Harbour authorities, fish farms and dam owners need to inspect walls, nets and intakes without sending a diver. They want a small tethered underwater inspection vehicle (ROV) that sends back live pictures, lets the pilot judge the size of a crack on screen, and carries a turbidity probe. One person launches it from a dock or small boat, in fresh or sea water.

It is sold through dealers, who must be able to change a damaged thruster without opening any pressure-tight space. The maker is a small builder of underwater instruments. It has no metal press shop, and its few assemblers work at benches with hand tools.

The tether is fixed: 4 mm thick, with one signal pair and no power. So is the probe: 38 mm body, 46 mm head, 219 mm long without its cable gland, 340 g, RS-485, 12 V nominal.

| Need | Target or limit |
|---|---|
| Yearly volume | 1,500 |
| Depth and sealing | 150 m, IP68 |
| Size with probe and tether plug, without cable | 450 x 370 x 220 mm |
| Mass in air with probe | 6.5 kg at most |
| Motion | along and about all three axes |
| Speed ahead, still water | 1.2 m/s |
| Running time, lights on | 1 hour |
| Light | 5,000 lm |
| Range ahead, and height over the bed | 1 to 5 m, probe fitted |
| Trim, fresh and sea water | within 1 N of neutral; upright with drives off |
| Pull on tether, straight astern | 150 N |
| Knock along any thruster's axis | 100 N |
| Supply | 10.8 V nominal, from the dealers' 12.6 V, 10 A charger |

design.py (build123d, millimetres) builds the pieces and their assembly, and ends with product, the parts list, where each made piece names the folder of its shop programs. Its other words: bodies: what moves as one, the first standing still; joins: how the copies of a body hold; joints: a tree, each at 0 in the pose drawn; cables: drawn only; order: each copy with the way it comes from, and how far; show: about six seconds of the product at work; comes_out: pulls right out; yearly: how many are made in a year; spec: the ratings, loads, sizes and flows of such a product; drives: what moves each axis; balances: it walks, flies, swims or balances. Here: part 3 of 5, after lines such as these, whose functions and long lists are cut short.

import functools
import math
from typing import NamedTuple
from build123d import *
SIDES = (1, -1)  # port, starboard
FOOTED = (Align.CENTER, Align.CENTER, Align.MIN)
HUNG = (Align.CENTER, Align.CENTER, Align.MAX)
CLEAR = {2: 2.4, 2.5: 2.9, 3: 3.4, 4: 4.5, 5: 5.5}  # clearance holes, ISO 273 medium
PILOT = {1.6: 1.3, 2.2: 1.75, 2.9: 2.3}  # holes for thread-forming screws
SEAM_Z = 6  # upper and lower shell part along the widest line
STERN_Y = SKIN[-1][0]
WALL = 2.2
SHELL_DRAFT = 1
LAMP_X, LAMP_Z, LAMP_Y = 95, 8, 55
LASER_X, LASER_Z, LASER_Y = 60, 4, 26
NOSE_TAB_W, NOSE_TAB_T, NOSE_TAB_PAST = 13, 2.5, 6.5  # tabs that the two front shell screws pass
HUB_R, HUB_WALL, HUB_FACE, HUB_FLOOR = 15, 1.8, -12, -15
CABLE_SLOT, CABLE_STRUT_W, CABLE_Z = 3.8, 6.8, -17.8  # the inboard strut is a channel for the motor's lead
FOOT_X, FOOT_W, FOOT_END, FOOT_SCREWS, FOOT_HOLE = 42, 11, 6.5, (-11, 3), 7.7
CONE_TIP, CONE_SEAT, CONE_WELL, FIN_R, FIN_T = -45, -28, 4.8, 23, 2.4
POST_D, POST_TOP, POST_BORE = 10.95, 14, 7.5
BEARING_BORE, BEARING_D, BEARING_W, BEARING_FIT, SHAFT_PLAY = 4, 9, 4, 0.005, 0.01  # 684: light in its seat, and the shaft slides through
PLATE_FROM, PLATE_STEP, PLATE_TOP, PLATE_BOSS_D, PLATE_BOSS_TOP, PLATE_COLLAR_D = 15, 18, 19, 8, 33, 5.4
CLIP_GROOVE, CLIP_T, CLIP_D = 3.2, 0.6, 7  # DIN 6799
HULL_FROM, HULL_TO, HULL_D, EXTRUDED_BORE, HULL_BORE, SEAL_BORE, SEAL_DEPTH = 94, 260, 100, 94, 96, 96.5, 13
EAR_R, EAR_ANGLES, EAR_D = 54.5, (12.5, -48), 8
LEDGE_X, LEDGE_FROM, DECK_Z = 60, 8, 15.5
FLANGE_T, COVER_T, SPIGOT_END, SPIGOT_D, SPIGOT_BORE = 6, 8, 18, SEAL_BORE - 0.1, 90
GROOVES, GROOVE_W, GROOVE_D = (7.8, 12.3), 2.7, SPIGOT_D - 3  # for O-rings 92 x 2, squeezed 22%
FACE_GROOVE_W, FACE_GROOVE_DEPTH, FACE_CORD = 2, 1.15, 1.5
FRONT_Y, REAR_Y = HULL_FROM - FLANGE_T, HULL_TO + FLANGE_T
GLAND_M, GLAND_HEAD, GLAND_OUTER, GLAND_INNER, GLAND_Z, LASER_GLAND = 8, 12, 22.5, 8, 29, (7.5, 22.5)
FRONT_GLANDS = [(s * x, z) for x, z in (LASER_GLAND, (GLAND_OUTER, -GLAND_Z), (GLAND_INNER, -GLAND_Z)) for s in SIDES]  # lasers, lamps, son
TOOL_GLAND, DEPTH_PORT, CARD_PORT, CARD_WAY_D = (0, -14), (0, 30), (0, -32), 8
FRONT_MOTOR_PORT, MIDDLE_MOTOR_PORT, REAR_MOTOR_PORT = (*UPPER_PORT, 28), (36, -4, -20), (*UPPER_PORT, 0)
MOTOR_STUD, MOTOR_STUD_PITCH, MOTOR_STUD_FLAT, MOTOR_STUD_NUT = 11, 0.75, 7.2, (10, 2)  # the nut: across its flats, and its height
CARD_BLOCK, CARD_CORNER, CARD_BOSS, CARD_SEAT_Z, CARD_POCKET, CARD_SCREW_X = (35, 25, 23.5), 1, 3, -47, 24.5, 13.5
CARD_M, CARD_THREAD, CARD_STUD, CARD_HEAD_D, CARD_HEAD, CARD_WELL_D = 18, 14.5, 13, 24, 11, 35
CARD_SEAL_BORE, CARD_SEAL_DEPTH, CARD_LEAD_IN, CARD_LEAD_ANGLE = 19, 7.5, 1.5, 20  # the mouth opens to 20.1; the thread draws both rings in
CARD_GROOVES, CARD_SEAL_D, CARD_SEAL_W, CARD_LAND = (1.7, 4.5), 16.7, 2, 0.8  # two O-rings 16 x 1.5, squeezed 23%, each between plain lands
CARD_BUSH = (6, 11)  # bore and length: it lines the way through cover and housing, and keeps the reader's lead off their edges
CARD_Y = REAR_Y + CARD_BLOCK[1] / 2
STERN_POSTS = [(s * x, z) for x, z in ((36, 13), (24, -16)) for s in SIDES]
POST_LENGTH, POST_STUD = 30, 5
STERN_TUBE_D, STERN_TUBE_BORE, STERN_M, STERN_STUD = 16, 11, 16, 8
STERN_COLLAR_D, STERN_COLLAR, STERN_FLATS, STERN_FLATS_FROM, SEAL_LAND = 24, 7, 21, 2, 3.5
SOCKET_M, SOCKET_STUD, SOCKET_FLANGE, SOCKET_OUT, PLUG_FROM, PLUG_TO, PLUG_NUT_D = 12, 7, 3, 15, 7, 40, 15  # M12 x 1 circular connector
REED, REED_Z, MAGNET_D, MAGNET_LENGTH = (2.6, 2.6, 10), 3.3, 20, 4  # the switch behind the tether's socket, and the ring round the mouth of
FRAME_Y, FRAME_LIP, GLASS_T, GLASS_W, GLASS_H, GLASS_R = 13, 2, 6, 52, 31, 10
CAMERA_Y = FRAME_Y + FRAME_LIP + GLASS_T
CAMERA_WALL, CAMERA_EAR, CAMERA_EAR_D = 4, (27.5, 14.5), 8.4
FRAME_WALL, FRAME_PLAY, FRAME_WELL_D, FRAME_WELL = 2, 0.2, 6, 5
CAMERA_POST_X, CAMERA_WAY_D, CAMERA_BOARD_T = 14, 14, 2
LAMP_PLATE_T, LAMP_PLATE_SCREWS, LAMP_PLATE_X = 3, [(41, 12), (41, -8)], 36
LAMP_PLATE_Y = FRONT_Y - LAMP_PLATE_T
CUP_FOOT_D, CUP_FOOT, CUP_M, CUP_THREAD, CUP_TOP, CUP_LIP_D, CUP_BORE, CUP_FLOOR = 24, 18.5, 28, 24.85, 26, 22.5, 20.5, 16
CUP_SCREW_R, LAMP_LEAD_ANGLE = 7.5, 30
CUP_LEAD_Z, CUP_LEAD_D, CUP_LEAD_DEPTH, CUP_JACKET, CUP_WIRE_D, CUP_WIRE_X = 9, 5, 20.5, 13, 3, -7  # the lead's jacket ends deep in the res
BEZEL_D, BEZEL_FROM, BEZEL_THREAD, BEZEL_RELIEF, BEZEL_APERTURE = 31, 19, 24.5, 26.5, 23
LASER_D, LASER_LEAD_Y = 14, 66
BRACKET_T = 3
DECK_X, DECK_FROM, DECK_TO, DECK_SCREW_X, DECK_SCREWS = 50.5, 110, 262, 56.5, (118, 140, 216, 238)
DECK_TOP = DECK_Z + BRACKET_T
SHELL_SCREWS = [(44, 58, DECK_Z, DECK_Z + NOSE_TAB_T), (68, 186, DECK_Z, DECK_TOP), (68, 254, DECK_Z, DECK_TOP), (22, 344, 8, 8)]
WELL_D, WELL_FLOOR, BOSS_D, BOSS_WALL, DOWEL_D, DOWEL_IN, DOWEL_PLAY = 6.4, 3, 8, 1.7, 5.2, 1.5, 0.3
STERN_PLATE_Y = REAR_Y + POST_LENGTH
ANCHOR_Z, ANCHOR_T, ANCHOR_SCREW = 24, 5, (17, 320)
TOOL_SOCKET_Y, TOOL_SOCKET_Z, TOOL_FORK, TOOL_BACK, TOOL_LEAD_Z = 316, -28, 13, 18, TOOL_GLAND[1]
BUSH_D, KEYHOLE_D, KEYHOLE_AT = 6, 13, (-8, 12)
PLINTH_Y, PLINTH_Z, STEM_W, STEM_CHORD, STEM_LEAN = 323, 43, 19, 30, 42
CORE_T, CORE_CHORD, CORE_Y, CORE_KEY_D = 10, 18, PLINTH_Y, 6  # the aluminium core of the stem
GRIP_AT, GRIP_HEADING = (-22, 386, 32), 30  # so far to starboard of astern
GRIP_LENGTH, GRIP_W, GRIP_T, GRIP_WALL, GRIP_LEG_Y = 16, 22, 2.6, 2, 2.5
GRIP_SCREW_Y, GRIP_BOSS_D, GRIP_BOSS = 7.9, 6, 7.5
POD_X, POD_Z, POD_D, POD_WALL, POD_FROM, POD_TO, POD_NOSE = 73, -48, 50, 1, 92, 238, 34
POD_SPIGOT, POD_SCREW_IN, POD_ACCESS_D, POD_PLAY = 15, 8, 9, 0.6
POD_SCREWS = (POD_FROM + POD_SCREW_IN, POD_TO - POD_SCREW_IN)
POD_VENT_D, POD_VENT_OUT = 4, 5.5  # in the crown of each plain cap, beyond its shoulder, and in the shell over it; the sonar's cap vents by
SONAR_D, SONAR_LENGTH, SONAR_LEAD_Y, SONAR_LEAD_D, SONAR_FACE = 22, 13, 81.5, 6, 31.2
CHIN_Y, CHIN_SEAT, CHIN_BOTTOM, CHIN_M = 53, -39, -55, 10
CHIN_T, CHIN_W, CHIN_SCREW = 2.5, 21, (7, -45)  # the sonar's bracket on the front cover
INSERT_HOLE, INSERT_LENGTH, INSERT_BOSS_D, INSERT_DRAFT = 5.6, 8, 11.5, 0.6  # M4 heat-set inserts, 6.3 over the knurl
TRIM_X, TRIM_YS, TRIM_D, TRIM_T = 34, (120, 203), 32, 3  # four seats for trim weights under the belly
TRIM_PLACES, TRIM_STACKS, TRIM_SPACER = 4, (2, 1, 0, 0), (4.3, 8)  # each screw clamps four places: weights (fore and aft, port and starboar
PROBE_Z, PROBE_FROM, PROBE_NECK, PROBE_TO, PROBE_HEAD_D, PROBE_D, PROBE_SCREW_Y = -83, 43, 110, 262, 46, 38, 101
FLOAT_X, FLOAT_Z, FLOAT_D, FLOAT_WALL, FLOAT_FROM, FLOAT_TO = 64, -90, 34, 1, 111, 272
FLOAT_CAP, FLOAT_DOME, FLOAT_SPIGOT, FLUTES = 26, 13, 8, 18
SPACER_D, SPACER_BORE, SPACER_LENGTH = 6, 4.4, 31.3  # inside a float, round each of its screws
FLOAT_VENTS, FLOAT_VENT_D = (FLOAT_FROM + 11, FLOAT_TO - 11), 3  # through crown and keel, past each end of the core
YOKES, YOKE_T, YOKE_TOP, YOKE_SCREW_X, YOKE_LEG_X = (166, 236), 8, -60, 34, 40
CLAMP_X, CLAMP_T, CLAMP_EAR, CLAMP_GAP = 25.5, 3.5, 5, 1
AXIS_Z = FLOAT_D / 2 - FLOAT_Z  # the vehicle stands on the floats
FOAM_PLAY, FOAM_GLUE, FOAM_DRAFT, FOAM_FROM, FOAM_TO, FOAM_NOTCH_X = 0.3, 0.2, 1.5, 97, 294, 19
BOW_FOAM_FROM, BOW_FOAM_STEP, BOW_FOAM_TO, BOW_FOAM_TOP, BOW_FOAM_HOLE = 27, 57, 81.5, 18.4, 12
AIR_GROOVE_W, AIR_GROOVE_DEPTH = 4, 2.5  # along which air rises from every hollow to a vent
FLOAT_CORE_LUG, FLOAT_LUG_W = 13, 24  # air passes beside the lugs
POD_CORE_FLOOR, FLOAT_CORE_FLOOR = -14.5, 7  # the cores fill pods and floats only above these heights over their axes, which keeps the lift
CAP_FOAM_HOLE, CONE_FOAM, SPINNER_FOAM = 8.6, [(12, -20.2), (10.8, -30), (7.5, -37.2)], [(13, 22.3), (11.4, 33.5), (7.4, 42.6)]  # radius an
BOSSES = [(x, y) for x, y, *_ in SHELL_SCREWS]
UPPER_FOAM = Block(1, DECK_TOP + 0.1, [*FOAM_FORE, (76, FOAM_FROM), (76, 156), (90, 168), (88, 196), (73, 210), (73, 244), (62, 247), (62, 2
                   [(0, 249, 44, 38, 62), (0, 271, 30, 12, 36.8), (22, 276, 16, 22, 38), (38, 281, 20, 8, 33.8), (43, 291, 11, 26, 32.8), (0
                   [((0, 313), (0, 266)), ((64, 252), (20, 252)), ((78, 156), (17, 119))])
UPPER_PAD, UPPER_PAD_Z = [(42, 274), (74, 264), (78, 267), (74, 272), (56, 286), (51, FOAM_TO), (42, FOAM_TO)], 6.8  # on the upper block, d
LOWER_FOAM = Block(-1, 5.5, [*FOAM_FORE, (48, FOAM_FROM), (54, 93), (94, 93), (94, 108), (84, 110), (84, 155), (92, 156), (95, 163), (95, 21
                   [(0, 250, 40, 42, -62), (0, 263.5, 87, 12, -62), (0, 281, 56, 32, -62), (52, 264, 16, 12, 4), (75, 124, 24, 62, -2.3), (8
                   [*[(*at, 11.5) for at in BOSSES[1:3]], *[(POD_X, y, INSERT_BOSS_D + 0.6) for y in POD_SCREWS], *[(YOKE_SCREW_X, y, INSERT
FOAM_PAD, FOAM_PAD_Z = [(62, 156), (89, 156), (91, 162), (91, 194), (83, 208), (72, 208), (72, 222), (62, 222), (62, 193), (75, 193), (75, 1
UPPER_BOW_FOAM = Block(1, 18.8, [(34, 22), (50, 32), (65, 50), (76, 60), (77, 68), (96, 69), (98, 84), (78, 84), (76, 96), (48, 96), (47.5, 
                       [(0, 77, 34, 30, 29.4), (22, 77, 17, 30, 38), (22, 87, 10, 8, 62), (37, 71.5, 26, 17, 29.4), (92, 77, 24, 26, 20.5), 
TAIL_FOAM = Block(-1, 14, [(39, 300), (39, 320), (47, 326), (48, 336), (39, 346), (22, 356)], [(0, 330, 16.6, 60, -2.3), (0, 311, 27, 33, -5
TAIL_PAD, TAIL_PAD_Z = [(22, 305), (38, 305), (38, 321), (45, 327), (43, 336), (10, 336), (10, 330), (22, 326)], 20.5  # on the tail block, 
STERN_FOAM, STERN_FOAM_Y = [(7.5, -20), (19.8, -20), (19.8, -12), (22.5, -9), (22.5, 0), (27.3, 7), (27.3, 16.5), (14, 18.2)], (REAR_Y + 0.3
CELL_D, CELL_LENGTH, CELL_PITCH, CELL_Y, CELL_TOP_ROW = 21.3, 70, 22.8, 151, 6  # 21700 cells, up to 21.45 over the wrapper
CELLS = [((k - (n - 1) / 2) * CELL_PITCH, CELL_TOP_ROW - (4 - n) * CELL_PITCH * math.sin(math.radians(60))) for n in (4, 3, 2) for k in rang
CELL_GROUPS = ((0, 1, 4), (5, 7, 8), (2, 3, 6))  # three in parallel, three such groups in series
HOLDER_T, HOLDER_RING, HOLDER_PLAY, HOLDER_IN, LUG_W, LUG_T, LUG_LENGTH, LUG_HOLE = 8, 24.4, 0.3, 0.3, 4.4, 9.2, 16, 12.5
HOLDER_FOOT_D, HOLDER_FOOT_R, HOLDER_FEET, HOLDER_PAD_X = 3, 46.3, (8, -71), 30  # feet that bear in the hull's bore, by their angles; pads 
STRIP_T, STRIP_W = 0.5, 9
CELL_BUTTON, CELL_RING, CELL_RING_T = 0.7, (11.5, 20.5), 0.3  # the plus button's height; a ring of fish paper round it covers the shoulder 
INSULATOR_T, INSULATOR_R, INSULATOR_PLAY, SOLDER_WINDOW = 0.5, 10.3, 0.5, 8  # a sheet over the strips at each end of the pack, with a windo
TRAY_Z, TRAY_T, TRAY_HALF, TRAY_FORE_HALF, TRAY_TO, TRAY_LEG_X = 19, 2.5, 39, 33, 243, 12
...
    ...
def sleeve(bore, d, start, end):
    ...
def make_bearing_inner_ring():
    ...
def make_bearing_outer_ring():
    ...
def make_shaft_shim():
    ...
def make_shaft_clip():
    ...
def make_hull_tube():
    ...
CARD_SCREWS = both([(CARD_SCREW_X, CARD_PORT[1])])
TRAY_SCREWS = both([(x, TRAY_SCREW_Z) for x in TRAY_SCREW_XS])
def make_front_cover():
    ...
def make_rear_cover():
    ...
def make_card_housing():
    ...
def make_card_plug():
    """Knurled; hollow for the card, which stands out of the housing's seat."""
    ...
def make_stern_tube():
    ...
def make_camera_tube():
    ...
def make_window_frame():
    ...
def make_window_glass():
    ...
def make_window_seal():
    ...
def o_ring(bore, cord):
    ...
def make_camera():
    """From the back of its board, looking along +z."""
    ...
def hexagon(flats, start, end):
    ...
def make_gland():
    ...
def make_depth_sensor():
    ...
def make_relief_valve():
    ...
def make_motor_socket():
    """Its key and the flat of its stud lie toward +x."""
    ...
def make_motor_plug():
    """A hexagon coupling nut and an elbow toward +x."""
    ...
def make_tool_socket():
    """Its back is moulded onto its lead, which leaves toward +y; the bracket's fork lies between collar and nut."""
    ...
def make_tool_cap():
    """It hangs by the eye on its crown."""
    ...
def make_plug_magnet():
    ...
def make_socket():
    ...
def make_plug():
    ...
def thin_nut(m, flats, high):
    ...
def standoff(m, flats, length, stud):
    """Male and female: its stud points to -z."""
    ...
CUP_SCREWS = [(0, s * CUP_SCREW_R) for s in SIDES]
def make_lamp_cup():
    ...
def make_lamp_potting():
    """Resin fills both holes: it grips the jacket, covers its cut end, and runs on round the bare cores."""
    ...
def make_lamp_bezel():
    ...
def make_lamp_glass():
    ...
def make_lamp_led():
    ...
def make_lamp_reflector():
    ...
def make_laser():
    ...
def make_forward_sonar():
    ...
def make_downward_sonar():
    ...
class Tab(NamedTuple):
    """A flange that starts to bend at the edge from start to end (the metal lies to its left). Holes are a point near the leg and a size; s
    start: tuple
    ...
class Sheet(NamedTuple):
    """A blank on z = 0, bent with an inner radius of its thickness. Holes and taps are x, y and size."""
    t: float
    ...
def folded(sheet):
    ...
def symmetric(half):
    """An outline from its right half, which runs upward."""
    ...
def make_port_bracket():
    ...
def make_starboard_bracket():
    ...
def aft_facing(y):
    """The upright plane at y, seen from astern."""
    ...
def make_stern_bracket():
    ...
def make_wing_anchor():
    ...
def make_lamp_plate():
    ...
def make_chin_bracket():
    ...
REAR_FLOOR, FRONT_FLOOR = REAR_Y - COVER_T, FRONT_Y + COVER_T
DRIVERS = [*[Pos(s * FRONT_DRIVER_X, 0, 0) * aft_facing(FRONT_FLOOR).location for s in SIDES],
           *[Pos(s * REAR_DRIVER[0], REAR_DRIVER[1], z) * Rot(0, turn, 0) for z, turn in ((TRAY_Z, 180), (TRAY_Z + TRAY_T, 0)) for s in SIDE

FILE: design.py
def tray():
    """Carries the battery and the boards; two wide legs, bedded in thermal paste, lead the heat of four drivers and the video module to the rear cover."""
    aft, (x0, x1, y0, y1) = REAR_FLOOR - 2 * TRAY_T, TRAY_WINDOW
    tabs = [Tab((max(s * TRAY_LEG_X, s * TRAY_HALF), aft), (min(s * TRAY_LEG_X, s * TRAY_HALF), aft), -90, TRAY_Z - TRAY_T - TRAY_SCREW_Z + 4.5,
                [((s * x, REAR_FLOOR - TRAY_T, TRAY_SCREW_Z - TRAY_Z), CLEAR[3]) for x in TRAY_SCREW_XS]) for s in SIDES]
    taps = [*[(*tuple((place * Pos(x, y)).position)[:2], 2) for place in DRIVERS[2:] for x, y in DRIVER_HOLES], *[(x, VIDEO_Y + y, 2) for x, y in VIDEO_HOLES],
            *[(x, MAIN_Y + y, 2.5) for x, y in MAIN_HOLES], *[(x, POWER_Y + y, 2.5) for x, y in POWER_HOLES]]
    windows = [[(s * x0, y0), (s * x1, y0), (s * x1, y1), (s * x0, y1)][::s] for s in SIDES]
    outline = symmetric([(TRAY_LEG_X, TRAY_FROM), (TRAY_FORE_HALF, TRAY_FROM + 15), (TRAY_FORE_HALF, y0 - 6), (TRAY_HALF, y0), (TRAY_HALF, aft), (TRAY_LEG_X, aft), (TRAY_LEG_X, TRAY_TO)])
    return Sheet(TRAY_T, outline, [(0, LINK_WAY_Y, STERN_TUBE_BORE), *[(x, y, 2.5) for x, y in HOLDER_SCREWS]], taps, tabs, windows)


def make_tray():
    return folded(tray())


# ======================================================================== battery and boards
def make_cell():
    r, half = CELL_D / 2, CELL_LENGTH / 2
    return turned([(0, -half), (r - 0.5, -half), (r, 0.5 - half), (r, half - 1.2), (r - 0.5, half - CELL_BUTTON), (5, half - CELL_BUTTON), (5, half), (0, half)])


def make_cell_ring():
    shoulder = CELL_LENGTH / 2 - CELL_BUTTON
    return sleeve(*CELL_RING, shoulder, shoulder + CELL_RING_T)


def among(cells):
    """The spot in the middle of three cells."""
    return tuple(sum(CELLS[k][i] for k in cells) / 3 for i in (0, 1))

def cell_holder_moulding():
    """Nine rings; a lug for the screw and two pads bear on the tray, four feet in the hull."""
    gaps = [among(three) for three in ((0, 1, 4), (1, 2, 5), (2, 3, 6), (1, 4, 5), (2, 5, 6), (4, 5, 7), (5, 6, 8), (5, 7, 8))]
    with BuildPart() as part:
        with Locations(*CELLS):
            add(drafted(HOLDER_RING - 0.3, HOLDER_T, 0))
        with Locations(*gaps):
            Cylinder(3, HOLDER_T, align=FOOTED)
        with Locations(*both([*[polar(HOLDER_FOOT_R, angle) for angle in HOLDER_FEET], (HOLDER_PAD_X, TRAY_Z - HOLDER_FOOT_D / 2)])):
            add(drafted(HOLDER_FOOT_D - 0.3, HOLDER_T, 0))
        with BuildSketch(Plane((0, TRAY_Z, 0))) as lug:
            Polygon(*symmetric([(1, -LUG_T), (LUG_W / 2 + 0.15, 2.8 - LUG_T), (LUG_W / 2 + 0.15, 0)]), align=None)
            fillet(lug.vertices(), 0.6)
        extrude(amount=LUG_LENGTH, taper=0.6)
        with Locations(*CELLS):
            add(drafted(CELL_D + HOLDER_PLAY, HOLDER_T + 0.01, -0.5, 0.6), mode=Mode.SUBTRACT)
        with Locations((0, TRAY_Z - 4.4)):
            add(drafted(2, HOLDER_T - 1.6, -0.5, 1), mode=Mode.SUBTRACT)  # coring under the lug
    return part.part


def make_cell_holder():
    with BuildPart() as part:
        add(cell_holder_moulding())
        with Locations(facing((0, TRAY_Z, LUG_HOLE), (0, 1, 0))):
            Cylinder(PILOT[2.2] / 2, LUG_T + 1, align=HUNG, mode=Mode.SUBTRACT)
    return part.part


def strip_face(corners):
    """A strip that covers the cells between the given corner cells."""
    with BuildSketch() as sketch:
        Polygon(*[CELLS[k] for k in corners], align=None)
        offset(amount=STRIP_W / 2 - 0.5)
    return sketch.sketch


TERMINAL_CELLS, BRIDGE_CELLS = (0, 4, 1), (2, 7, 8, 3)


def make_terminal_strip():
    with BuildPart() as part:
        extrude(strip_face(TERMINAL_CELLS), STRIP_T, dir=(0, 0, 1))
    return part.part


def make_bridge_strip():
    with BuildPart() as part:
        extrude(strip_face(BRIDGE_CELLS), STRIP_T, dir=(0, 0, 1))
    return part.part


TERMINAL_SPOT, BRIDGE_SPOT = among(TERMINAL_CELLS), among((2, 5, 6))  # where the leads are soldered on


def insulator_face():
    """It covers both strips and the ends of all cells, and is notched for the holder's lug."""
    with BuildSketch() as sketch:
        Polygon(*[CELLS[k] for k in (0, 7, 8, 3)], align=None)
        offset(amount=INSULATOR_R - 3)
        with Locations(*CELLS):
            Circle(INSULATOR_R)
        with Locations((0, TRAY_Z - LUG_T - INSULATOR_PLAY)):
            RectangleRounded(LUG_W + 2 * INSULATOR_PLAY, 2 * LUG_T, 1, align=(Align.CENTER, Align.MIN), mode=Mode.SUBTRACT)
        with Locations(TERMINAL_SPOT, BRIDGE_SPOT):
            Circle(SOLDER_WINDOW / 2, mode=Mode.SUBTRACT)
    return sketch.sketch


def make_pack_insulator():
    with BuildPart() as part:
        extrude(insulator_face(), INSULATOR_T, dir=(0, 0, 1))
    return part.part


def board(width, length, thickness, holes, hole_d):
    with BuildPart() as part:
        with BuildSketch():
            RectangleRounded(width, length, BOARD_R)
            with Locations(*holes):
                Circle(hole_d / 2, mode=Mode.SUBTRACT)
        extrude(amount=thickness)
    return part.part


def make_driver_board():
    return board(DRIVER_W, DRIVER_LENGTH, DRIVER_T, DRIVER_HOLES, 2.2)


def make_driver_chip():
    with BuildPart() as part:
        Box(*DRIVER_CHIP, align=FOOTED)
    return part.part


def make_driver_heat_sink():
    with BuildPart() as part:
        Box(SINK_W, SINK_W, SINK_H, align=FOOTED)
        with Locations((0, 0, 1)):
            with GridLocations(SINK_W / 3.5, 0, 3, 1):
                Box(SINK_W / 7, SINK_W, SINK_H, align=FOOTED, mode=Mode.SUBTRACT)
    return part.part


def make_driver_pad():
    return board(DRIVER_W, DRIVER_LENGTH, PAD_T, DRIVER_HOLES, PAD_RING_D)


def make_pad_ring():
    return sleeve(2.2, PAD_RING_D, 0, PAD_T)


def make_main_board():
    return board(MAIN_W, MAIN_LENGTH, BOARD_T, MAIN_HOLES, 2.7)


def make_power_board():
    with BuildPart() as part:
        add(board(POWER_W, POWER_LENGTH, BOARD_T, POWER_HOLES, 2.7))
        with BuildSketch():
            with Locations(*[(PACK_PLUG_AT[0] + s * PACK_PITCH / 2, PACK_PLUG_AT[1]) for s in SIDES]):
                Circle(PACK_HOLE / 2)
            with Locations(*[(CHARGE_PAIR[0] + k * WIRE_PITCH, CHARGE_PAIR[1]) for k in (0, 1)]):
                Circle(WIRE_HOLE / 2)
            with Locations(*[(x, y + WIRE_PITCH / 2) for x, y in WIRE_PAIRS]):
                with GridLocations(DRIVER_CORES[1], WIRE_PITCH, DRIVER_CORES[0], 2):
                    Circle(DRIVER_CORES[2] / 2)
            with Locations((LINK_PAIR[0] + WIRE_PITCH / 2, LINK_PAIR[1])):
                with GridLocations(WIRE_PITCH, LINK_CORES[1], 2, LINK_CORES[0]):
                    Circle(LINK_CORES[2] / 2)
            with Locations(*[(FUSE_AT[0], FUSE_AT[1] + k * FUSE_PITCH) for k in (0, 1)]):
                SlotOverall(6, 2, rotation=90)
        extrude(amount=BOARD_T, mode=Mode.SUBTRACT)
    return part.part


def make_protection_board():
    with BuildPart() as part:
        add(board(POWER_W, POWER_LENGTH, BOARD_T, POWER_HOLES, 2.7))
        with Locations((0, 8, BOARD_T)):
            with GridLocations(8, 8, 6, 2):
                Box(5, 6, 1.2, align=FOOTED)
    return part.part


def make_video_pad():
    return board(VIDEO_W, VIDEO_LENGTH, PAD_T, VIDEO_HOLES, PAD_RING_D)


def make_video_module():
    with BuildPart() as part:
        add(board(VIDEO_W, VIDEO_LENGTH, DRIVER_T, VIDEO_HOLES, 2.2))
        with Locations((0, 0, DRIVER_T)):
            Box(24, VIDEO_LENGTH - 1, 3, align=FOOTED)
    return part.part


def make_modem():
    with BuildPart() as part:
        with Locations(*both([(MODEM_W / 2 - 1.5, 0)])):
            Box(2.5, MODEM_LENGTH - 3, 2.5, align=FOOTED)
        with Locations((0, 0, 2.5)):
            Box(MODEM_W, MODEM_LENGTH, 1.2, align=FOOTED)
            Box(11, MODEM_LENGTH - 2, 5, align=FOOTED)
    return part.part


def block(width, depth, height):
    with BuildPart() as part:
        Box(width, depth, height, align=FOOTED)
        chamfer(part.edges().filter_by(Axis.Y).group_by(Axis.Z)[-1], min(0.6, height / 4))
    return part.part


def board_plug(width, depth, height):
    """A keyed plug in its socket; the lead leaves toward +y."""
    with BuildPart() as part:
        with Locations((0, -1, 0)):
            Box(width, depth - 2, height, align=FOOTED)
        with Locations((0, 0, 0.3)):
            Box(width - 2, depth, height - 0.6, align=FOOTED)
    return part.part


# ======================================================================== belly pods, floats and probe
POD_LENGTH, FLOAT_LENGTH = POD_TO - POD_FROM, FLOAT_TO - FLOAT_FROM
POD_SPIGOT_R, POD_CAP_WALL = POD_D / 2 - POD_WALL - 0.2, 2.1
POD_ROOM_R = POD_SPIGOT_R - POD_CAP_WALL


def pod_holes(z):
    """The hole for a pod's screw, and the one under it for the key."""
    return [facing((0, 0, z), (0, way, 0)) * Solid.make_cylinder(d / 2, POD_D) for way, d in ((1, CLEAR[4]), (-1, POD_ACCESS_D))]


def make_pod_tube():
    with BuildPart() as part:
        add(sleeve(POD_D - 2 * POD_WALL, POD_D, 0, POD_LENGTH))
        for y in POD_SCREWS:
            add(pod_holes(y - POD_FROM), mode=Mode.SUBTRACT)
    return part.part


def domed_cap(r, spigot_r, wall, spigot, barrel, dome):
    """A hollow cap with its shoulder on z = 0: spigot, barrel and an oval dome."""
    room, lean = spigot_r - wall, tan(0.6)
    with BuildPart() as part:
        with BuildSketch(Plane.XZ):
            with BuildLine():
                EllipticalCenterArc((0, barrel), r - barrel * lean, dome, start_angle=0, arc_size=90)
                vault = EllipticalCenterArc((0, barrel), room - barrel * lean, dome - wall - 0.2, start_angle=0, arc_size=84)
                crown = vault.vertices().sort_by(Axis.X)[0]
                Polyline((0, barrel + dome), (0, crown.Y), (crown.X, crown.Y))
                Polyline((r - barrel * lean, barrel), (r, 0), (spigot_r, 0), (spigot_r - (spigot - 1) * lean, 1 - spigot), (spigot_r - spigot * lean - 0.4, -spigot), (room + spigot * lean, -spigot), (room - barrel * lean, barrel))
            make_face()
        revolve(axis=Axis.Z)
    return part.part


def pod_cap_moulding():
    return domed_cap(POD_D / 2, POD_SPIGOT_R, POD_CAP_WALL, POD_SPIGOT, 2, POD_NOSE - 2)


def make_pod_cap():
    with BuildPart() as part:
        add(pod_cap_moulding())
        add(pod_holes(-POD_SCREW_IN), mode=Mode.SUBTRACT)
        add(facing((0, 0, POD_VENT_OUT), (0, 1, 0)) * Solid.make_cylinder(POD_VENT_D / 2, POD_D), mode=Mode.SUBTRACT)
    return part.part


def sonar_cap_moulding():
    r = SONAR_D / 2
    with BuildPart() as part:
        add(pod_cap_moulding())
        add(turned([(0, SONAR_FACE - 9), (r + 1.6, SONAR_FACE - 9), (r + 1.75, SONAR_FACE - 3), (0, SONAR_FACE - 3)]))
        add(drafted(SONAR_D + 0.1, SONAR_FACE - 10, POD_NOSE + 1, 0.6), mode=Mode.SUBTRACT)
    return part.part


def make_sonar_cap():
    with BuildPart() as part:
        add(sonar_cap_moulding())
        add(pod_holes(-POD_SCREW_IN), mode=Mode.SUBTRACT)
        add(facing((0, 0, POD_FROM - SONAR_LEAD_Y), (0, 1, 0)) * Solid.make_cylinder(SONAR_LEAD_D / 2, POD_D), mode=Mode.SUBTRACT)
    return part.part


def foam_core(length, bore, room, spigot, fore, aft, holes, hole_d):
    """A core along y that fills a tube, and its caps as far as fore and aft; its cross holes are upright."""
    r, end = bore / 2 - 0.1, room - 0.4
    tip = lambda y, way, reach: [(end, y + way * reach[0]), (end * reach[2], y + way * reach[1])]
    profile = [(0, -fore[1]), *tip(0, -1, fore)[::-1], (end, spigot + 0.2), (r, spigot + 0.8), (r, length - spigot - 0.8), (end, length - spigot - 0.2), *tip(length, 1, aft), (0, length + aft[1])]
    with BuildPart() as part:
        add(Rot(-90, 0, 0) * turned(profile))
        with Locations(*[(0, y) for y in holes]):
            add([drafted(hole_d, 0, way * bore, 1.5) for way in SIDES], mode=Mode.SUBTRACT)
    return part.part


def air_groove(start, end):
    """A straight groove, open upward, whose floor runs from start to end."""
    way = Vector(end[:2]) - Vector(start[:2])
    with BuildPart() as part:
        for at in (start, end):
            with BuildSketch(Plane(at, x_dir=(-way.Y, way.X, 0), z_dir=way)):
                Polygon(*symmetric([(AIR_GROOVE_W / 2, 0), (AIR_GROOVE_W / 2 + 20 * tan(5), 20)]), align=None)
        loft(ruled=True)
    return part.part


def make_pod_foam():
    """Grooves in its crown lead the air from the screws' wells to the caps' vents."""
    floor, reach = POD_ROOM_R - AIR_GROOVE_DEPTH, POD_VENT_OUT + POD_VENT_D
    with BuildPart() as part:
        add(foam_core(POD_LENGTH, POD_D - 2 * POD_WALL, POD_ROOM_R, POD_SPIGOT, (0, 2, 0.95), (5, 26, 0.5), [y - POD_FROM for y in POD_SCREWS], POD_ACCESS_D))
        split(bisect_by=Plane.XY.offset(POD_CORE_FLOOR))
        for well, end in ((POD_SCREW_IN, -reach), (POD_LENGTH - POD_SCREW_IN, POD_LENGTH + reach)):
            add(air_groove((0, well, floor), (0, end, floor)), mode=Mode.SUBTRACT)
    return part.part


FLOAT_SPIGOT_R, FLOAT_CAP_WALL = FLOAT_D / 2 - FLOAT_WALL - 0.05, 1.7


def make_float_tube():
    with BuildPart() as part:
        add(sleeve(FLOAT_D - 2 * FLOAT_WALL, FLOAT_D, 0, FLOAT_LENGTH))
        with Locations(*[facing((0, 0, y - FLOAT_FROM), (1, 0, 0)) for y in YOKES]):
            Cylinder(CLEAR[4] / 2, 2 * FLOAT_D, mode=Mode.SUBTRACT)
        with Locations(*[facing((0, 0, y - FLOAT_FROM), (0, 1, 0)) for y in FLOAT_VENTS]):
            Cylinder(FLOAT_VENT_D / 2, 2 * FLOAT_D, mode=Mode.SUBTRACT)
    return part.part


def make_float_cap():
    with BuildPart() as part:
        add(domed_cap(FLOAT_D / 2, FLOAT_SPIGOT_R, FLOAT_CAP_WALL, FLOAT_SPIGOT, FLOAT_CAP - FLOAT_DOME, FLOAT_DOME))
        with PolarLocations(FLOAT_D / 2 + 0.7, FLUTES, 180 / FLUTES):
            add(drafted(2.8, 3, FLOAT_CAP), mode=Mode.SUBTRACT)
    return part.part


def make_float_foam():
    """Its -x is up: it lies in the crown of the tube between the vents, on two lugs round the spacers."""
    first, last = FLOAT_VENTS[0] + FLOAT_VENT_D - FLOAT_FROM, FLOAT_VENTS[1] - FLOAT_VENT_D - FLOAT_FROM
    lugs, floor, half = [y - FLOAT_FROM for y in YOKES], -FLOAT_CORE_FLOOR, FLOAT_CORE_LUG / 2
    with BuildPart() as part:
        with BuildSketch() as side:
            Polygon((-FLOAT_D, first), (floor, first), (floor, last), (-FLOAT_D, last), align=None)
            fillet(side.vertices(), 3)
        extrude(amount=FLOAT_D / 2, both=True, taper=0.7)
        with BuildSketch() as side:
            with Locations(*[(0, y) for y in lugs]):
                Polygon((floor - 4, -half - 4), (half, -half), (half, half), (floor - 4, half + 4), align=None)
            fillet(side.vertices(), 3)
        extrude(amount=FLOAT_LUG_W / 2, both=True, taper=0.7)
        add(Rot(-90, 0, 0) * Solid.make_cylinder(FLOAT_D / 2 - FLOAT_WALL - 0.1, FLOAT_LENGTH), mode=Mode.INTERSECT)
        with Locations(*[(0, y) for y in lugs]):
            add([drafted(SPACER_D + 0.1, 0, way * FLOAT_D, 1.5) for way in SIDES], mode=Mode.SUBTRACT)
    return part.part


def make_float_spacer():
    return sleeve(SPACER_BORE, SPACER_D, -SPACER_LENGTH / 2, SPACER_LENGTH / 2)


YOKE_FACE, CLAMP_FACE = PROBE_Z + CLAMP_GAP / 2, PROBE_Z - CLAMP_GAP / 2
CLAMP_THREAD, CLAMP_DRILL = 8, 10


def yoke_face():
    seat = FLOAT_X - FLOAT_D / 2
    with BuildSketch() as sketch:
        Polygon(*symmetric([(YOKE_LEG_X, YOKE_FACE), (YOKE_LEG_X, FLOAT_Z - 8), (seat + 3, FLOAT_Z - 8), (seat + 3, FLOAT_Z + 14), (YOKE_SCREW_X + 6, YOKE_TOP)]), align=None)
        fillet([v for v in sketch.vertices() if abs(v.X) < seat or v.Y > FLOAT_Z], 1.5)
        with Locations((0, PROBE_Z)):
            Circle(PROBE_D / 2, mode=Mode.SUBTRACT)
        with Locations(*both([(FLOAT_X, FLOAT_Z)])):
            Circle(FLOAT_D / 2, mode=Mode.SUBTRACT)
    return sketch.sketch


def make_yoke():
    with BuildPart() as part:
        extrude(yoke_face(), YOKE_T, dir=(0, 0, 1))
        for s in SIDES:
            add(facing((s * YOKE_SCREW_X, YOKE_FACE, YOKE_T / 2), (0, 1, 0)) * Solid.make_cylinder(CLEAR[4] / 2, YOKE_TOP - YOKE_FACE), mode=Mode.SUBTRACT)
            add(facing((s * CLAMP_X, YOKE_FACE, YOKE_T / 2), (0, 1, 0)) * blind_thread(3, CLAMP_THREAD, CLAMP_DRILL), mode=Mode.SUBTRACT)
            add(facing((s * YOKE_LEG_X, FLOAT_Z, YOKE_T / 2), (s, 0, 0)) * Solid.make_cylinder(4 / 2, 12), mode=Mode.SUBTRACT)
    return part.part


def clamp_face():
    with BuildSketch() as sketch:
        with Locations((0, PROBE_Z)):
            Circle(PROBE_D / 2 + CLAMP_T)
        with Locations((0, CLAMP_FACE)):
            Rectangle(2 * (CLAMP_X + 4.3), CLAMP_EAR, align=(Align.CENTER, Align.MAX))
            Rectangle(2 * PROBE_D, PROBE_D, align=(Align.CENTER, Align.MIN), mode=Mode.SUBTRACT)
        with Locations((0, PROBE_Z)):
            Circle(PROBE_D / 2, mode=Mode.SUBTRACT)
    return sketch.sketch


def make_probe_clamp():
    with BuildPart() as part:
        extrude(clamp_face(), YOKE_T, dir=(0, 0, 1))
        with Locations(*[facing((s * CLAMP_X, CLAMP_FACE, YOKE_T / 2), (0, 1, 0)) for s in SIDES]):
            Cylinder(CLEAR[3] / 2, CLAMP_EAR, align=HUNG, mode=Mode.SUBTRACT)
    return part.part


PROBE_LENGTH, PROBE_GLAND = PROBE_TO - PROBE_FROM, 12


def make_probe():
    head, r, neck = PROBE_HEAD_D / 2, PROBE_D / 2, PROBE_NECK - PROBE_FROM
    with BuildPart() as part:
        with BuildSketch(Plane.XZ):
            with BuildLine():
                Polyline((10.5, 0), (9.5, 0), (9.5, 0.6), (0, 0.6), (0, PROBE_LENGTH + PROBE_GLAND), (3.5, PROBE_LENGTH + PROBE_GLAND), (6, PROBE_LENGTH + 5), (6, PROBE_LENGTH), (r - 2, PROBE_LENGTH),
                         (r, PROBE_LENGTH - 2), (r, neck + 2), (head, neck - 2), (head, 30))
                TangentArc((head, 30), (10.5, 0), tangent=(0, -1))
            make_face()
        revolve(axis=Axis.Z)
        with Locations(*[facing((s * head, 0, PROBE_SCREW_Y - PROBE_FROM), (s, 0, 0)) for s in SIDES]):
            Cylinder(3 / 2, 8, align=HUNG, mode=Mode.SUBTRACT)
    return part.part


# ======================================================================== buoyancy blocks
def hull_room(side):
    """What the hull takes from a block above it (1), or with its ribs from one below (-1)."""
    r, (x, z) = HULL_D / 2 + 0.1, polar(EAR_R, EAR_ANGLES[1])
    with BuildPart() as part:
        with BuildSketch(across(FOAM_FROM - 5)):
            Circle(r)
            for s in SIDES if side < 0 else ():
                Polygon(*[(s * a, b) for a, b in ((x - 12, z - 4), (x + 2.5, z - 4), (x + 4, z - 2.5), (x + 4.8, z + 16), (x - 12, z + 16))][::s], align=None)
            Polygon(*symmetric([(r - 0.02, -1), (r + 0.3, 10)]), align=None)
        extrude(amount=FOAM_FROM - 5 - REAR_Y - 1)
    return part.part


def foam_hollows(block):
    spots = [h for h in block.hollows if not h[0]] + both([h for h in block.hollows if h[0]])
    return [window(x, y, width, length, z, block.level - block.side * 12, 3) for x, y, width, length, z in spots]


def foam_holes(block):
    return [Pos(x, y) * drafted(d, block.level - block.side * 14, block.side * 65, 0.7) for x, y, d in both(block.holes)]


def foam_grooves(block):
    runs = [*block.grooves, *[[(-x, y) for x, y in run] for run in block.grooves if run[0][0]]]
    return [air_groove(*[(x, y, skin_z(x, y, 1, WALL) - AIR_GROOVE_DEPTH) for x, y in run]) for run in runs]


def foam_block(block, others=(), pads=()):
    """Fills the room under the skin; others: what else takes room from it."""
    with BuildPart() as part:
        with BuildSketch(Plane.XY.offset(block.level)) as plan:
            Polygon(*symmetric(block.plan), align=None)
            fillet(plan.vertices(), 3)
        extrude(amount=block.side * 66, taper=FOAM_DRAFT)
        add(skin(min(y for _, y in block.plan) - 5, block.plan[-1][1] + 5, WALL + block.play), mode=Mode.INTERSECT)
        for pad in pads:
            add(pad)
        for hollow in [*foam_hollows(block), *others, *foam_holes(block), *foam_grooves(block)]:
            add(hollow, mode=Mode.SUBTRACT)
    return part.part


def foam_pads(block, plan, z):
    """A pair of pads on a block's flat face, as far as z."""
    with BuildPart() as part:
        with BuildSketch(Plane.XY.offset(block.level)) as outline:
            Polygon(*plan, align=None)
            fillet(outline.vertices(), 2)
        extrude(amount=z - block.level, taper=FOAM_DRAFT)
    return paired(part.part)


def clear_of(*walls):
    return [solid for wall in walls for solid in paired(wall(WALL + FOAM_PLAY))]


def screw_head_rooms():
    return [Pos(x, y) * drafted(6.2, DECK_TOP + 3.3, DECK_Z, 3) for x, y in both([(DECK_SCREW_X, y) for y in DECK_SCREWS])]


def make_upper_foam():
    return foam_block(UPPER_FOAM, [hull_room(1), *clear_of(front_scoop, shoulder_dish, rear_bay), *screw_head_rooms()], foam_pads(UPPER_FOAM, UPPER_PAD, UPPER_PAD_Z))


def make_lower_foam():
    return foam_block(LOWER_FOAM, [hull_room(-1), *clear_of(pod_trough, rear_scoop)], foam_pads(LOWER_FOAM, FOAM_PAD, FOAM_PAD_Z))


def make_upper_bow_foam():
    return foam_block(UPPER_BOW_FOAM)


def widening_aft(outline, start):
    """A hollow in the lower bow block from y = start to its aft face; outline: corners seen from ahead, or x, z and a diameter."""
    with BuildPart() as part:
        with BuildSketch(across(start)) as sketch:
            if isinstance(outline, list):
                Polygon(*outline, align=None)
                fillet(sketch.vertices(), 1.5)
            else:
                with Locations(outline[:2]):
                    Circle(outline[2] / 2)
        extrude(amount=start - BOW_FOAM_TO - 2, taper=-0.7)
    return part.part


def bow_hollows():
    """Room for the window frame to pass, and for the nose's tabs, the chin sonar, the lasers, the lamps and their leads."""
    x, z = (v + CAMERA_EAR_D / 2 + 0.3 for v in CAMERA_EAR)
    lead = [(LAMP_X - r * math.cos(t) + s * 2.2 * math.sin(t), LAMP_Z - r * math.sin(t) - s * 2.2 * math.cos(t)) for t in [math.radians(LAMP_LEAD_ANGLE)] for r, s in ((10, 1), (10, -1), (66, -1), (66, 1))]
    tab = SHELL_SCREWS[0][0] + NOSE_TAB_W / 2 + 1.5
    return [widening_aft(symmetric([(x, -z), (x, DECK_Z - 0.8), (tab, DECK_Z - 0.8), (tab, 25)]), BOW_FOAM_FROM - 2), widening_aft(symmetric([(SONAR_D / 2 + 1, -60), (SONAR_D / 2 + 1, -10)]), CHIN_Y - SONAR_D / 2 - 1),
            widening_aft(symmetric([(26, -60), (26, -34), (48, -27), (48, -14), (30, -10)]), LASER_LEAD_Y - 5),
            *paired(widening_aft((LASER_X, LASER_Z, LASER_D + 0.4), BOW_FOAM_FROM - 2)), *paired(widening_aft((LAMP_X, LAMP_Z, BEZEL_D + 0.6), BOW_FOAM_STEP - 2)),
            *paired(widening_aft([(36, 24), (38, 12), (50, 5), (68, 5), (68, 24)], LASER_LEAD_Y - 5)), *paired(widening_aft(lead, LAMP_PLATE_Y - CUP_LEAD_Z - 2)),
            widening_aft([(-POD_X - 3, -50), (-22, -50), (-22, -19), (-60, -11), (-POD_X - 3, -11)], SONAR_LEAD_Y - 5), *clear_of(pod_trough)]


def lower_bow_moulding():
    """It slides on with the nose."""
    with BuildPart() as part:
        with BuildSketch(Plane.XY.offset(BOW_FOAM_TOP)) as plan:
            Polygon(*symmetric([(52, BOW_FOAM_FROM), (70, 36), (73, BOW_FOAM_STEP), (135, BOW_FOAM_STEP), (135, BOW_FOAM_TO)]), align=None)
            fillet([v for v in plan.vertices() if v.Y < BOW_FOAM_TO], 3)
        extrude(amount=-70)
        add(skin(BOW_FOAM_FROM - 5, BOW_FOAM_TO + 5, WALL + FOAM_GLUE), mode=Mode.INTERSECT)
        with Locations(Pos(0, BOW_FOAM_TO, BOW_FOAM_TOP) * Rot(0.7, 0, 0)):
            Box(300, 150, 10, align=FOOTED, mode=Mode.SUBTRACT)
        for hollow in bow_hollows():
            add(hollow, mode=Mode.SUBTRACT)
    return part.part


def make_lower_bow_foam():
    with BuildPart() as part:
        add(lower_bow_moulding())
        with Locations(*both(BOSSES[:1])):
            Cylinder(BOW_FOAM_HOLE / 2, 120, mode=Mode.SUBTRACT)
    return part.part


def stern_collar_room():
    with BuildPart() as part:
        with BuildSketch():
            with Locations((0, SEAM_Z - STERN_COLLAR_D / 2 - 0.4)):
                RectangleRounded(STERN_COLLAR_D + 0.8, 2 * STERN_COLLAR_D, 2, align=(Align.CENTER, Align.MIN))
        extrude(amount=STERN_COLLAR, taper=0.7)
    return part.part


def make_stern_foam():
    """Along z from its fore face; it slides over the stern tube and the tool's lead."""
    length = STERN_FOAM_Y[1] - STERN_FOAM_Y[0]
    with BuildPart() as part:
        with BuildSketch() as sketch:
            Polygon(*symmetric([(STERN_FOAM[0][0], SEAM_Z), *STERN_FOAM]), align=None)
            fillet(sketch.vertices(), 2)
        extrude(amount=length, taper=0.7)
        with Locations((0, SEAM_Z)):
            add(drafted(STERN_TUBE_D + 0.4, -1, length + 1), mode=Mode.SUBTRACT)
        add(stern_collar_room(), mode=Mode.SUBTRACT)
    return part.part


def cap_foam(arc):
    """Fills a tail cone or a spinner, where air would be trapped; its hole narrows toward the tip."""
    (_, foot), _, (_, tip) = arc
    with BuildPart() as part:
        with BuildSketch(Plane.XZ):
            with BuildLine():
                ThreePointArc(*arc)
                Polyline(arc[-1], (CAP_FOAM_HOLE / 2, tip), (CAP_FOAM_HOLE / 2 + abs(tip - foot) * tan(SHELL_DRAFT), foot), arc[0])
            make_face()
        revolve(axis=Axis.Z)
    return part.part


def make_cone_foam():
    return cap_foam(CONE_FOAM)


def make_spinner_foam():
    return cap_foam(SPINNER_FOAM)


def make_tail_foam():
    return foam_block(TAIL_FOAM, clear_of(rear_scoop), foam_pads(TAIL_FOAM, TAIL_PAD, TAIL_PAD_Z))


# ======================================================================== screws
def screw(name):
    """A screw by its name: the origin is under its head, the shank points to -z."""
    kind, size = name.split()
    d, length = map(float, size.lstrip("M").split("x"))
    head, high = {"ISO4762": ({2: 3.8, 2.5: 4.5, 3: 5.5, 4: 7, 5: 8.5}.get(d), d), "ISO7380": (1.9 * d, 0.55 * d), "TAPPING": (1.9 * d, 0.83 * d)}[kind]
    crown = [(head / 2, 0.9 * high), (head / 2 - 0.1 * high, high)] if kind == "ISO4762" else [(head / 2, 0.15 * high), (0.42 * head, 0.6 * high), (0.24 * head, high)]
    tip = [(0.1 * d, -length), (d / 2, 0.8 * d - length)] if kind == "TAPPING" else [(0.38 * d, -length), (d / 2, 0.12 * d - length)]
    with BuildPart() as part:
        add(turned([(0, -length), *tip, (d / 2, 0), (head / 2, 0), *crown, (0, high)]))
        add(hexagon(0.8 * d if kind == "ISO4762" else 0.62 * d, 0.45 * high, high), mode=Mode.SUBTRACT)
    return part.part


def cable_bush(d, bore, length=BRACKET_T):
    return turned([(bore / 2, -length), (d / 2, -length), (d / 2, 0), (d / 2 + 0.8, 0), (d / 2 + 0.8, 0.8), (bore / 2 + 0.3, 0.8), (bore / 2, 0.5)])


def trim_face():
    with BuildSketch() as sketch:
        Circle(TRIM_D / 2)
        Circle(CLEAR[4] / 2, mode=Mode.SUBTRACT)
    return sketch.sketch


def make_trim_weight():
    with BuildPart() as part:
        extrude(trim_face(), TRIM_T)
    return part.part


def make_insert():
    return sleeve(4, INSERT_HOLE, -INSERT_LENGTH, 0)


# ======================================================================== places
UP = Pos(0, 0, AXIS_Z)


def upright(x, y, z):
    return UP * Pos(x, y, z)


def hanging(x, y, z):
    return upright(x, y, z) * Rot(0, 180, 0)


def ahead(x, y, z):
    return upright(x, y, z) * across(0).location


def astern(x, y, z):
    return upright(x, y, z) * aft_facing(0).location


def each(frames, *spots):
    """Every spot in every frame."""
    return [frame * spot for frame in frames for spot in spots]


def copies(piece, places):
    return [place * piece for place in places]


OVER, ABOUT = Rot(0, 180, 0), Rot(0, 0, 180)
DUCTS = [UP * plane.location for plane in THRUSTERS]
BEARINGS = each(DUCTS, Pos(0, 0, BASE_FOOT), Pos(0, 0, POST_TOP - BEARING_W))
FORE, AFT = astern(0, FRONT_Y, 0), ahead(0, REAR_Y, 0)  # the covers
LAMPS = [UP * facing((s * LAMP_X, LAMP_PLATE_Y, LAMP_Z), (0, -1, 0), (-s * x, 0, -z)) for s in SIDES for x, z in [polar(1, LAMP_LEAD_ANGLE)]]
LASERS = [ahead(s * LASER_X, LAMP_PLATE_Y, LASER_Z) for s in SIDES]
TETHER_SOCKET, TOOL_SOCKET, CARD_PLUG = astern(0, STERN_Y, SEAM_Z), hanging(0, TOOL_SOCKET_Y, TOOL_SOCKET_Z) * ABOUT, hanging(0, CARD_Y, CARD_SEAT_Z)
MOTOR_SOCKETS = [UP * facing((s * x, y, z), (0, way, 0), (s * polar(1, tilt)[0], 0, -polar(1, tilt)[1]))
                 for (x, z, tilt), y, way in ((FRONT_MOTOR_PORT, FRONT_Y, -1), (MIDDLE_MOTOR_PORT, REAR_Y, 1), (REAR_MOTOR_PORT, REAR_Y, 1)) for s in SIDES]
GRIP = Pos(GRIP_AT) * Rot(0, 0, 90 + GRIP_HEADING)
GRIP_HALVES = [UP * GRIP, UP * GRIP * Rot(180, 0, 0)]
TOOL_CAP = (0, TOOL_SOCKET_Y + 20, TOOL_SOCKET_Z - 24)

TRIMS = [(hanging(x, y, YOKE_TOP - k * TRIM_T), k < count) for (x, y), count in zip(TRIM_SEATS, TRIM_STACKS) for k in range(TRIM_PLACES)]  # each place, and whether it holds a weight
CAMERA_BACK, IN_GROOVE = FRONT_Y - POST_LENGTH, FACE_GROOVE_DEPTH / 2
PACK_ENDS = [ahead(0, CELL_Y - CELL_LENGTH / 2, 0), astern(0, CELL_Y + CELL_LENGTH / 2, 0)]
CELL_PLACES = [(astern if k in CELL_GROUPS[1] else ahead)(x, CELL_Y, z) for k, (x, z) in enumerate(CELLS)]
DRIVER_BOARDS = [UP * place * Pos(0, 0, PAD_T) for place in DRIVERS]
DRIVER_PLUG = Pos(0, (DRIVER_LENGTH - POWER_PLUG[1]) / 2, DRIVER_T)
MAIN, POWER, GUARD, VIDEO = upright(0, MAIN_Y, MAIN_Z), upright(0, POWER_Y, POWER_Z), upright(0, POWER_Y, GUARD_Z), upright(0, VIDEO_Y, TRAY_Z + TRAY_T)
MAIN_PLUG_Y, LINK_PLUG_Y, POWER_PLUG_Y = (MAIN_LENGTH - SIGNAL_PLUG[1]) / 2, (MAIN_LENGTH - LINK_PLUG[1]) / 2, (POWER_LENGTH - SIGNAL_PLUG[1]) / 2
VIDEO_TOP = TRAY_Z + TRAY_T + PAD_T + DRIVER_T + 3
POD_HEAD_Z = POD_Z + math.sqrt((POD_ROOM_R + 0.07) ** 2 - 3.5**2)

if __name__ == "__main__":
    assembly = Compound(children=[
        UP * make_upper_shell(),  # Upper shell-1
        UP * make_lower_shell(),  # Lower shell-1
        UP * make_nose_fairing(),  # Nose fairing-1
        *copies(screw("TAPPING 2.9x16"), [hanging(x, y, top - WELL_FLOOR) for x, y, top, _ in both(SHELL_SCREWS)]),  # Shell screw
        *copies(make_insert(), [hanging(*at) for at in INSERTS]),  # Insert
        *copies(make_trim_weight(), [place for place, weight in TRIMS if weight]),  # Trim weight
        *copies(sleeve(*TRIM_SPACER, 0, TRIM_T), [place for place, weight in TRIMS if not weight]),  # Trim spacer
        *copies(screw("ISO7380 M4x20"), [hanging(x, y, YOKE_TOP - TRIM_PLACES * TRIM_T) for x, y in TRIM_SEATS]),  # Trim screw
        UP * make_upper_foam(),  # Upper foam-1
        UP * make_lower_foam(),  # Lower foam-1
        UP * make_upper_bow_foam(),  # Upper bow foam-1
        UP * make_lower_bow_foam(),  # Lower bow foam-1
        UP * make_tail_foam(),  # Tail foam-1
        astern(0, STERN_FOAM_Y[0], 0) * make_stern_foam(),  # Stern foam-1
        upright(0, PLINTH_Y, PLINTH_Z) * make_wing(),  # Wing-1
        upright(0, PLINTH_Y, PLINTH_Z) * make_wing_core(),  # Wing core-1
        upright(0, CORE_Y, ANCHOR_Z) * make_wing_anchor(),  # Wing anchor-1
        hanging(0, CORE_Y, ANCHOR_Z) * screw("ISO4762 M5x12"),  # Wing screw-1
        *copies(screw("ISO4762 M4x8"), [hanging(x, y, ANCHOR_Z - BRACKET_T) for x, y in both([ANCHOR_SCREW])]),  # Anchor screw
        *copies(make_tether_clamp(), GRIP_HALVES),  # Tether clamp
        *copies(screw("TAPPING 2.9x9.5"), each(GRIP_HALVES, Pos(0, -GRIP_SCREW_Y, GRIP_T))),  # Tether screw

        *copies(make_duct(), DUCTS),  # Duct
        *copies(screw("TAPPING 2.9x9.5"), each(DUCTS, *[facing((FOOT_X + BRACKET_T, 0, z), (1, 0, 0)) for z in FOOT_SCREWS])),  # Foot screw
        *copies(screw("TAPPING 1.6x3"), each(DUCTS, *RIM_SCREWS)),  # Rim screw
        *copies(make_tail_cone(), DUCTS),  # Tail cone
        *copies(make_cone_foam(), DUCTS),  # Cone foam
        *copies(screw("TAPPING 2.2x9.5"), each(DUCTS, Pos(0, 0, CONE_SEAT - 2) * OVER)),  # Cone screw
        *copies(make_motor_base(), DUCTS),  # Motor base
        *copies(screw("ISO4762 M2.5x8"), each(DUCTS, *[Pos(x, y, HUB_FLOOR) * OVER for x, y in BASE_SCREWS])),  # Motor screw
        *copies(make_stator(), DUCTS),  # Stator
        *copies(make_bearing_outer_ring(), BEARINGS),  # Bearing outer ring
        *copies(make_bearing_inner_ring(), BEARINGS),  # Bearing inner ring
        *copies(make_rotor_shaft(), DUCTS),  # Rotor shaft
        *copies(make_shaft_shim(), each(DUCTS, Pos(0, 0, CLIP_Z + CLIP_T))),  # Shaft shim
        *copies(make_shaft_clip(), each(DUCTS, Pos(0, 0, CLIP_Z))),  # Shaft clip
        *copies(make_rotor_plate(), DUCTS[::2]),  # Rotor plate
        *copies(make_left_rotor_plate(), DUCTS[1::2]),  # Left rotor plate
        *copies(make_rotor_ring(), DUCTS),  # Rotor ring
        *copies(make_magnet_ring(), DUCTS),  # Magnet ring
        *copies(make_right_propeller(), DUCTS[::2]),  # Right propeller
        *copies(make_left_propeller(), DUCTS[1::2]),  # Left propeller
        *copies(make_spinner(), DUCTS),  # Spinner
        *copies(make_spinner_foam(), DUCTS),  # Spinner foam
        *copies(screw("ISO4762 M2.5x8"), each(DUCTS, Pos(0, 0, PLATE_BOSS_TOP + 2.5))),  # Spinner screw

        upright(0, 0, DECK_Z) * make_port_bracket(),  # Port bracket-1
        upright(0, 0, DECK_Z) * make_starboard_bracket(),  # Starboard bracket-1
        *copies(screw("ISO4762 M3x8"), [upright(s * DECK_SCREW_X, y, DECK_TOP) for s in SIDES for y in DECK_SCREWS]),  # Bracket screw
        *copies(cable_bush(BUSH_D, MOTOR_CABLE + 0.4), each(DUCTS[:2], facing((FOOT_X + BRACKET_T, 0, CABLE_Z), (1, 0, 0)))),  # Cable bush
        *copies(make_motor_socket(), MOTOR_SOCKETS),  # Motor socket
        *copies(thin_nut(GLAND_M, *MOTOR_STUD_NUT), each(MOTOR_SOCKETS, Pos(0, 0, -COVER_T) * OVER)),  # Motor socket nut
        *copies(make_motor_plug(), MOTOR_SOCKETS),  # Motor plug
        astern(0, STERN_PLATE_Y, 0) * make_stern_bracket(),  # Stern bracket-1
        *copies(standoff(3, 5.5, POST_LENGTH, POST_STUD), [astern(x, REAR_Y, z) for x, z in STERN_POSTS]),  # Stern post
        *copies(screw("ISO4762 M3x8"), [astern(x, STERN_PLATE_Y + BRACKET_T, z) for x, z in STERN_POSTS]),  # Stern screw

        astern(0, HULL_FROM, 0) * make_hull_tube(),  # Hull tube-1
        FORE * make_front_cover(),  # Front cover-1
        AFT * make_rear_cover(),  # Rear cover-1
        *copies(o_ring((GROOVE_D + SPIGOT_D) / 2 - 2, 2), each([FORE, AFT], *[Pos(0, 0, z + GROOVE_W / 2) for z in GROOVES])),  # Hull seal
        *copies(screw("ISO4762 M3x12"), each([FORE, AFT], *[Pos(x, z) * OVER for x, z in EARS])),  # Cover screw
        *copies(make_gland(), [*[ahead(x, FRONT_Y, z) for x, z in FRONT_GLANDS], astern(TOOL_GLAND[0], REAR_Y, TOOL_GLAND[1])]),  # Gland
        AFT * Pos(DEPTH_PORT) * OVER * make_depth_sensor(),  # Depth sensor-1
        upright(0, CARD_Y, CARD_SEAT_Z) * make_card_housing(),  # Card housing-1
        *copies(screw("ISO4762 M3x30"), [astern(x, REAR_Y + CARD_BLOCK[1], z) for x, z in CARD_SCREWS]),  # Card screw
        CARD_PLUG * make_card_plug(),  # Card plug-1
        *copies(o_ring((CARD_SEAL_D + CARD_SEAL_BORE) / 2 - FACE_CORD, FACE_CORD), [CARD_PLUG * Pos(0, 0, -z - CARD_SEAL_W / 2) for z in CARD_GROOVES]),  # Card plug seal
        CARD_PLUG * Pos(0, 0, CARD_HEAD) * make_relief_valve(),  # Relief valve-1
        AFT * Pos(*CARD_PORT, IN_GROOVE) * o_ring(CARD_WAY_D + 2, FACE_CORD),  # Card seal-1
        astern(0, REAR_Y, SEAM_Z) * make_stern_tube(),  # Stern tube-1
        AFT * Pos(0, SEAM_Z, IN_GROOVE) * o_ring(STERN_M + 2, FACE_CORD),  # Stern seal-1
        ahead(0, REAR_Y - STERN_STUD, SEAM_Z) * cable_bush(STERN_TUBE_BORE, 8),  # Stern bush-1
        ahead(CARD_PORT[0], REAR_Y - COVER_T, CARD_PORT[1]) * cable_bush(CARD_WAY_D, *CARD_BUSH),  # Card bush-1
        upright(0, LINK_WAY_Y, TRAY_Z + TRAY_T) * cable_bush(STERN_TUBE_BORE, 8),  # Link bush-1
        TETHER_SOCKET * make_socket(),  # Socket-1
        ahead(0, STERN_Y - SOCKET_STUD, SEAM_Z + REED_Z) * block(*REED),  # Reed switch-1
        TOOL_SOCKET * make_tool_socket(),  # Tool socket-1
        *copies(make_plug(), [TETHER_SOCKET, TOOL_SOCKET]),  # Plug
        TETHER_SOCKET * make_plug_magnet(),  # Plug magnet-1
        hanging(*TOOL_CAP) * make_tool_cap(),  # Tool cap-1
        TOOL_SOCKET * thin_nut(SOCKET_M, 15, 3),  # Socket nut-1

        astern(0, CAMERA_Y, 0) * make_camera_tube(),  # Camera tube-1
        astern(0, FRAME_Y, 0) * make_window_frame(),  # Window frame-1
        astern(0, FRAME_Y + FRAME_LIP, 0) * make_window_glass(),  # Window glass-1
        *copies(make_window_seal(), [astern(0, y, 0) for y in (CAMERA_Y + IN_GROOVE, FRONT_Y - IN_GROOVE)]),  # Window seal
        *copies(screw("ISO4762 M3x75"), [ahead(x, FRAME_Y + FRAME_WELL, z) for x, z in CAMERA_EARS]),  # Window screw
        ahead(0, CAMERA_BACK, 0) * make_camera(),  # Camera-1
        astern(0, CAMERA_BACK, COMPASS_Z) * block(*COMPASS),  # Compass-1
        *copies(standoff(3, 5.5, POST_LENGTH, POST_STUD), [ahead(s * CAMERA_POST_X, FRONT_Y, 0) for s in SIDES]),  # Camera post
        *copies(screw("ISO4762 M3x6"), [ahead(s * CAMERA_POST_X, CAMERA_BACK - CAMERA_BOARD_T, 0) for s in SIDES]),  # Camera screw

        *copies(make_lamp_plate(), [ahead(0, FRONT_Y, 0), astern(0, LAMP_PLATE_Y, 0)]),  # Lamp plate
        *copies(screw("ISO4762 M3x8"), [ahead(s * x, LAMP_PLATE_Y, z) for s in SIDES for x, z in LAMP_PLATE_SCREWS]),  # Lamp plate screw
        *copies(make_lamp_cup(), LAMPS),  # Lamp cup
        *copies(make_lamp_potting(), LAMPS),  # Lamp potting
        *copies(make_lamp_led(), LAMPS),  # Lamp LED
        *copies(make_lamp_reflector(), LAMPS),  # Lamp reflector
        *copies(o_ring(CUP_LIP_D, FACE_CORD), each(LAMPS, Pos(0, 0, CUP_TOP - IN_GROOVE))),  # Lamp seal
        *copies(make_lamp_glass(), LAMPS),  # Lamp glass
        *copies(make_lamp_bezel(), LAMPS),  # Lamp bezel
        *copies(screw("ISO4762 M3x8"), each(LAMPS, *[Pos(x, y, -LAMP_PLATE_T) * OVER for x, y in CUP_SCREWS])),  # Lamp screw
        *copies(make_laser(), LASERS),  # Laser
        *copies(screw("ISO4762 M4x8"), each(LASERS, Pos(0, 0, -LAMP_PLATE_T) * OVER)),  # Laser screw
        upright(0, 0, CHIN_SEAT) * make_chin_bracket(),  # Chin bracket-1
        *copies(screw("ISO4762 M3x6"), [ahead(x, FRONT_Y - CHIN_T, z) for x, z in both([CHIN_SCREW])]),  # Chin screw
        upright(0, CHIN_Y, CHIN_SEAT) * make_downward_sonar(),  # Downward sonar-1
        upright(0, CHIN_Y, CHIN_SEAT + CHIN_T) * thin_nut(CHIN_M, 14, 3),  # Sonar nut-1
        ahead(-POD_X, POD_FROM - SONAR_FACE, POD_Z) * make_forward_sonar(),  # Forward sonar-1

        upright(0, 0, TRAY_Z) * make_tray(),  # Tray-1
        *copies(screw("ISO4762 M3x6"), [ahead(x, REAR_FLOOR - TRAY_T, z) for x, z in TRAY_SCREWS]),  # Tray screw
        *copies(make_cell(), CELL_PLACES),  # Cell
        *copies(make_cell_ring(), CELL_PLACES),  # Cell ring
        *copies(make_cell_holder(), each(PACK_ENDS, Pos(0, 0, -HOLDER_IN - HOLDER_T))),  # Cell holder
        *copies(screw("TAPPING 2.2x9.5"), [upright(x, y, TRAY_Z + TRAY_T) for x, y in HOLDER_SCREWS]),  # Holder screw
        *copies(make_terminal_strip(), PACK_ENDS),  # Terminal strip
        *copies(make_bridge_strip(), PACK_ENDS),  # Bridge strip
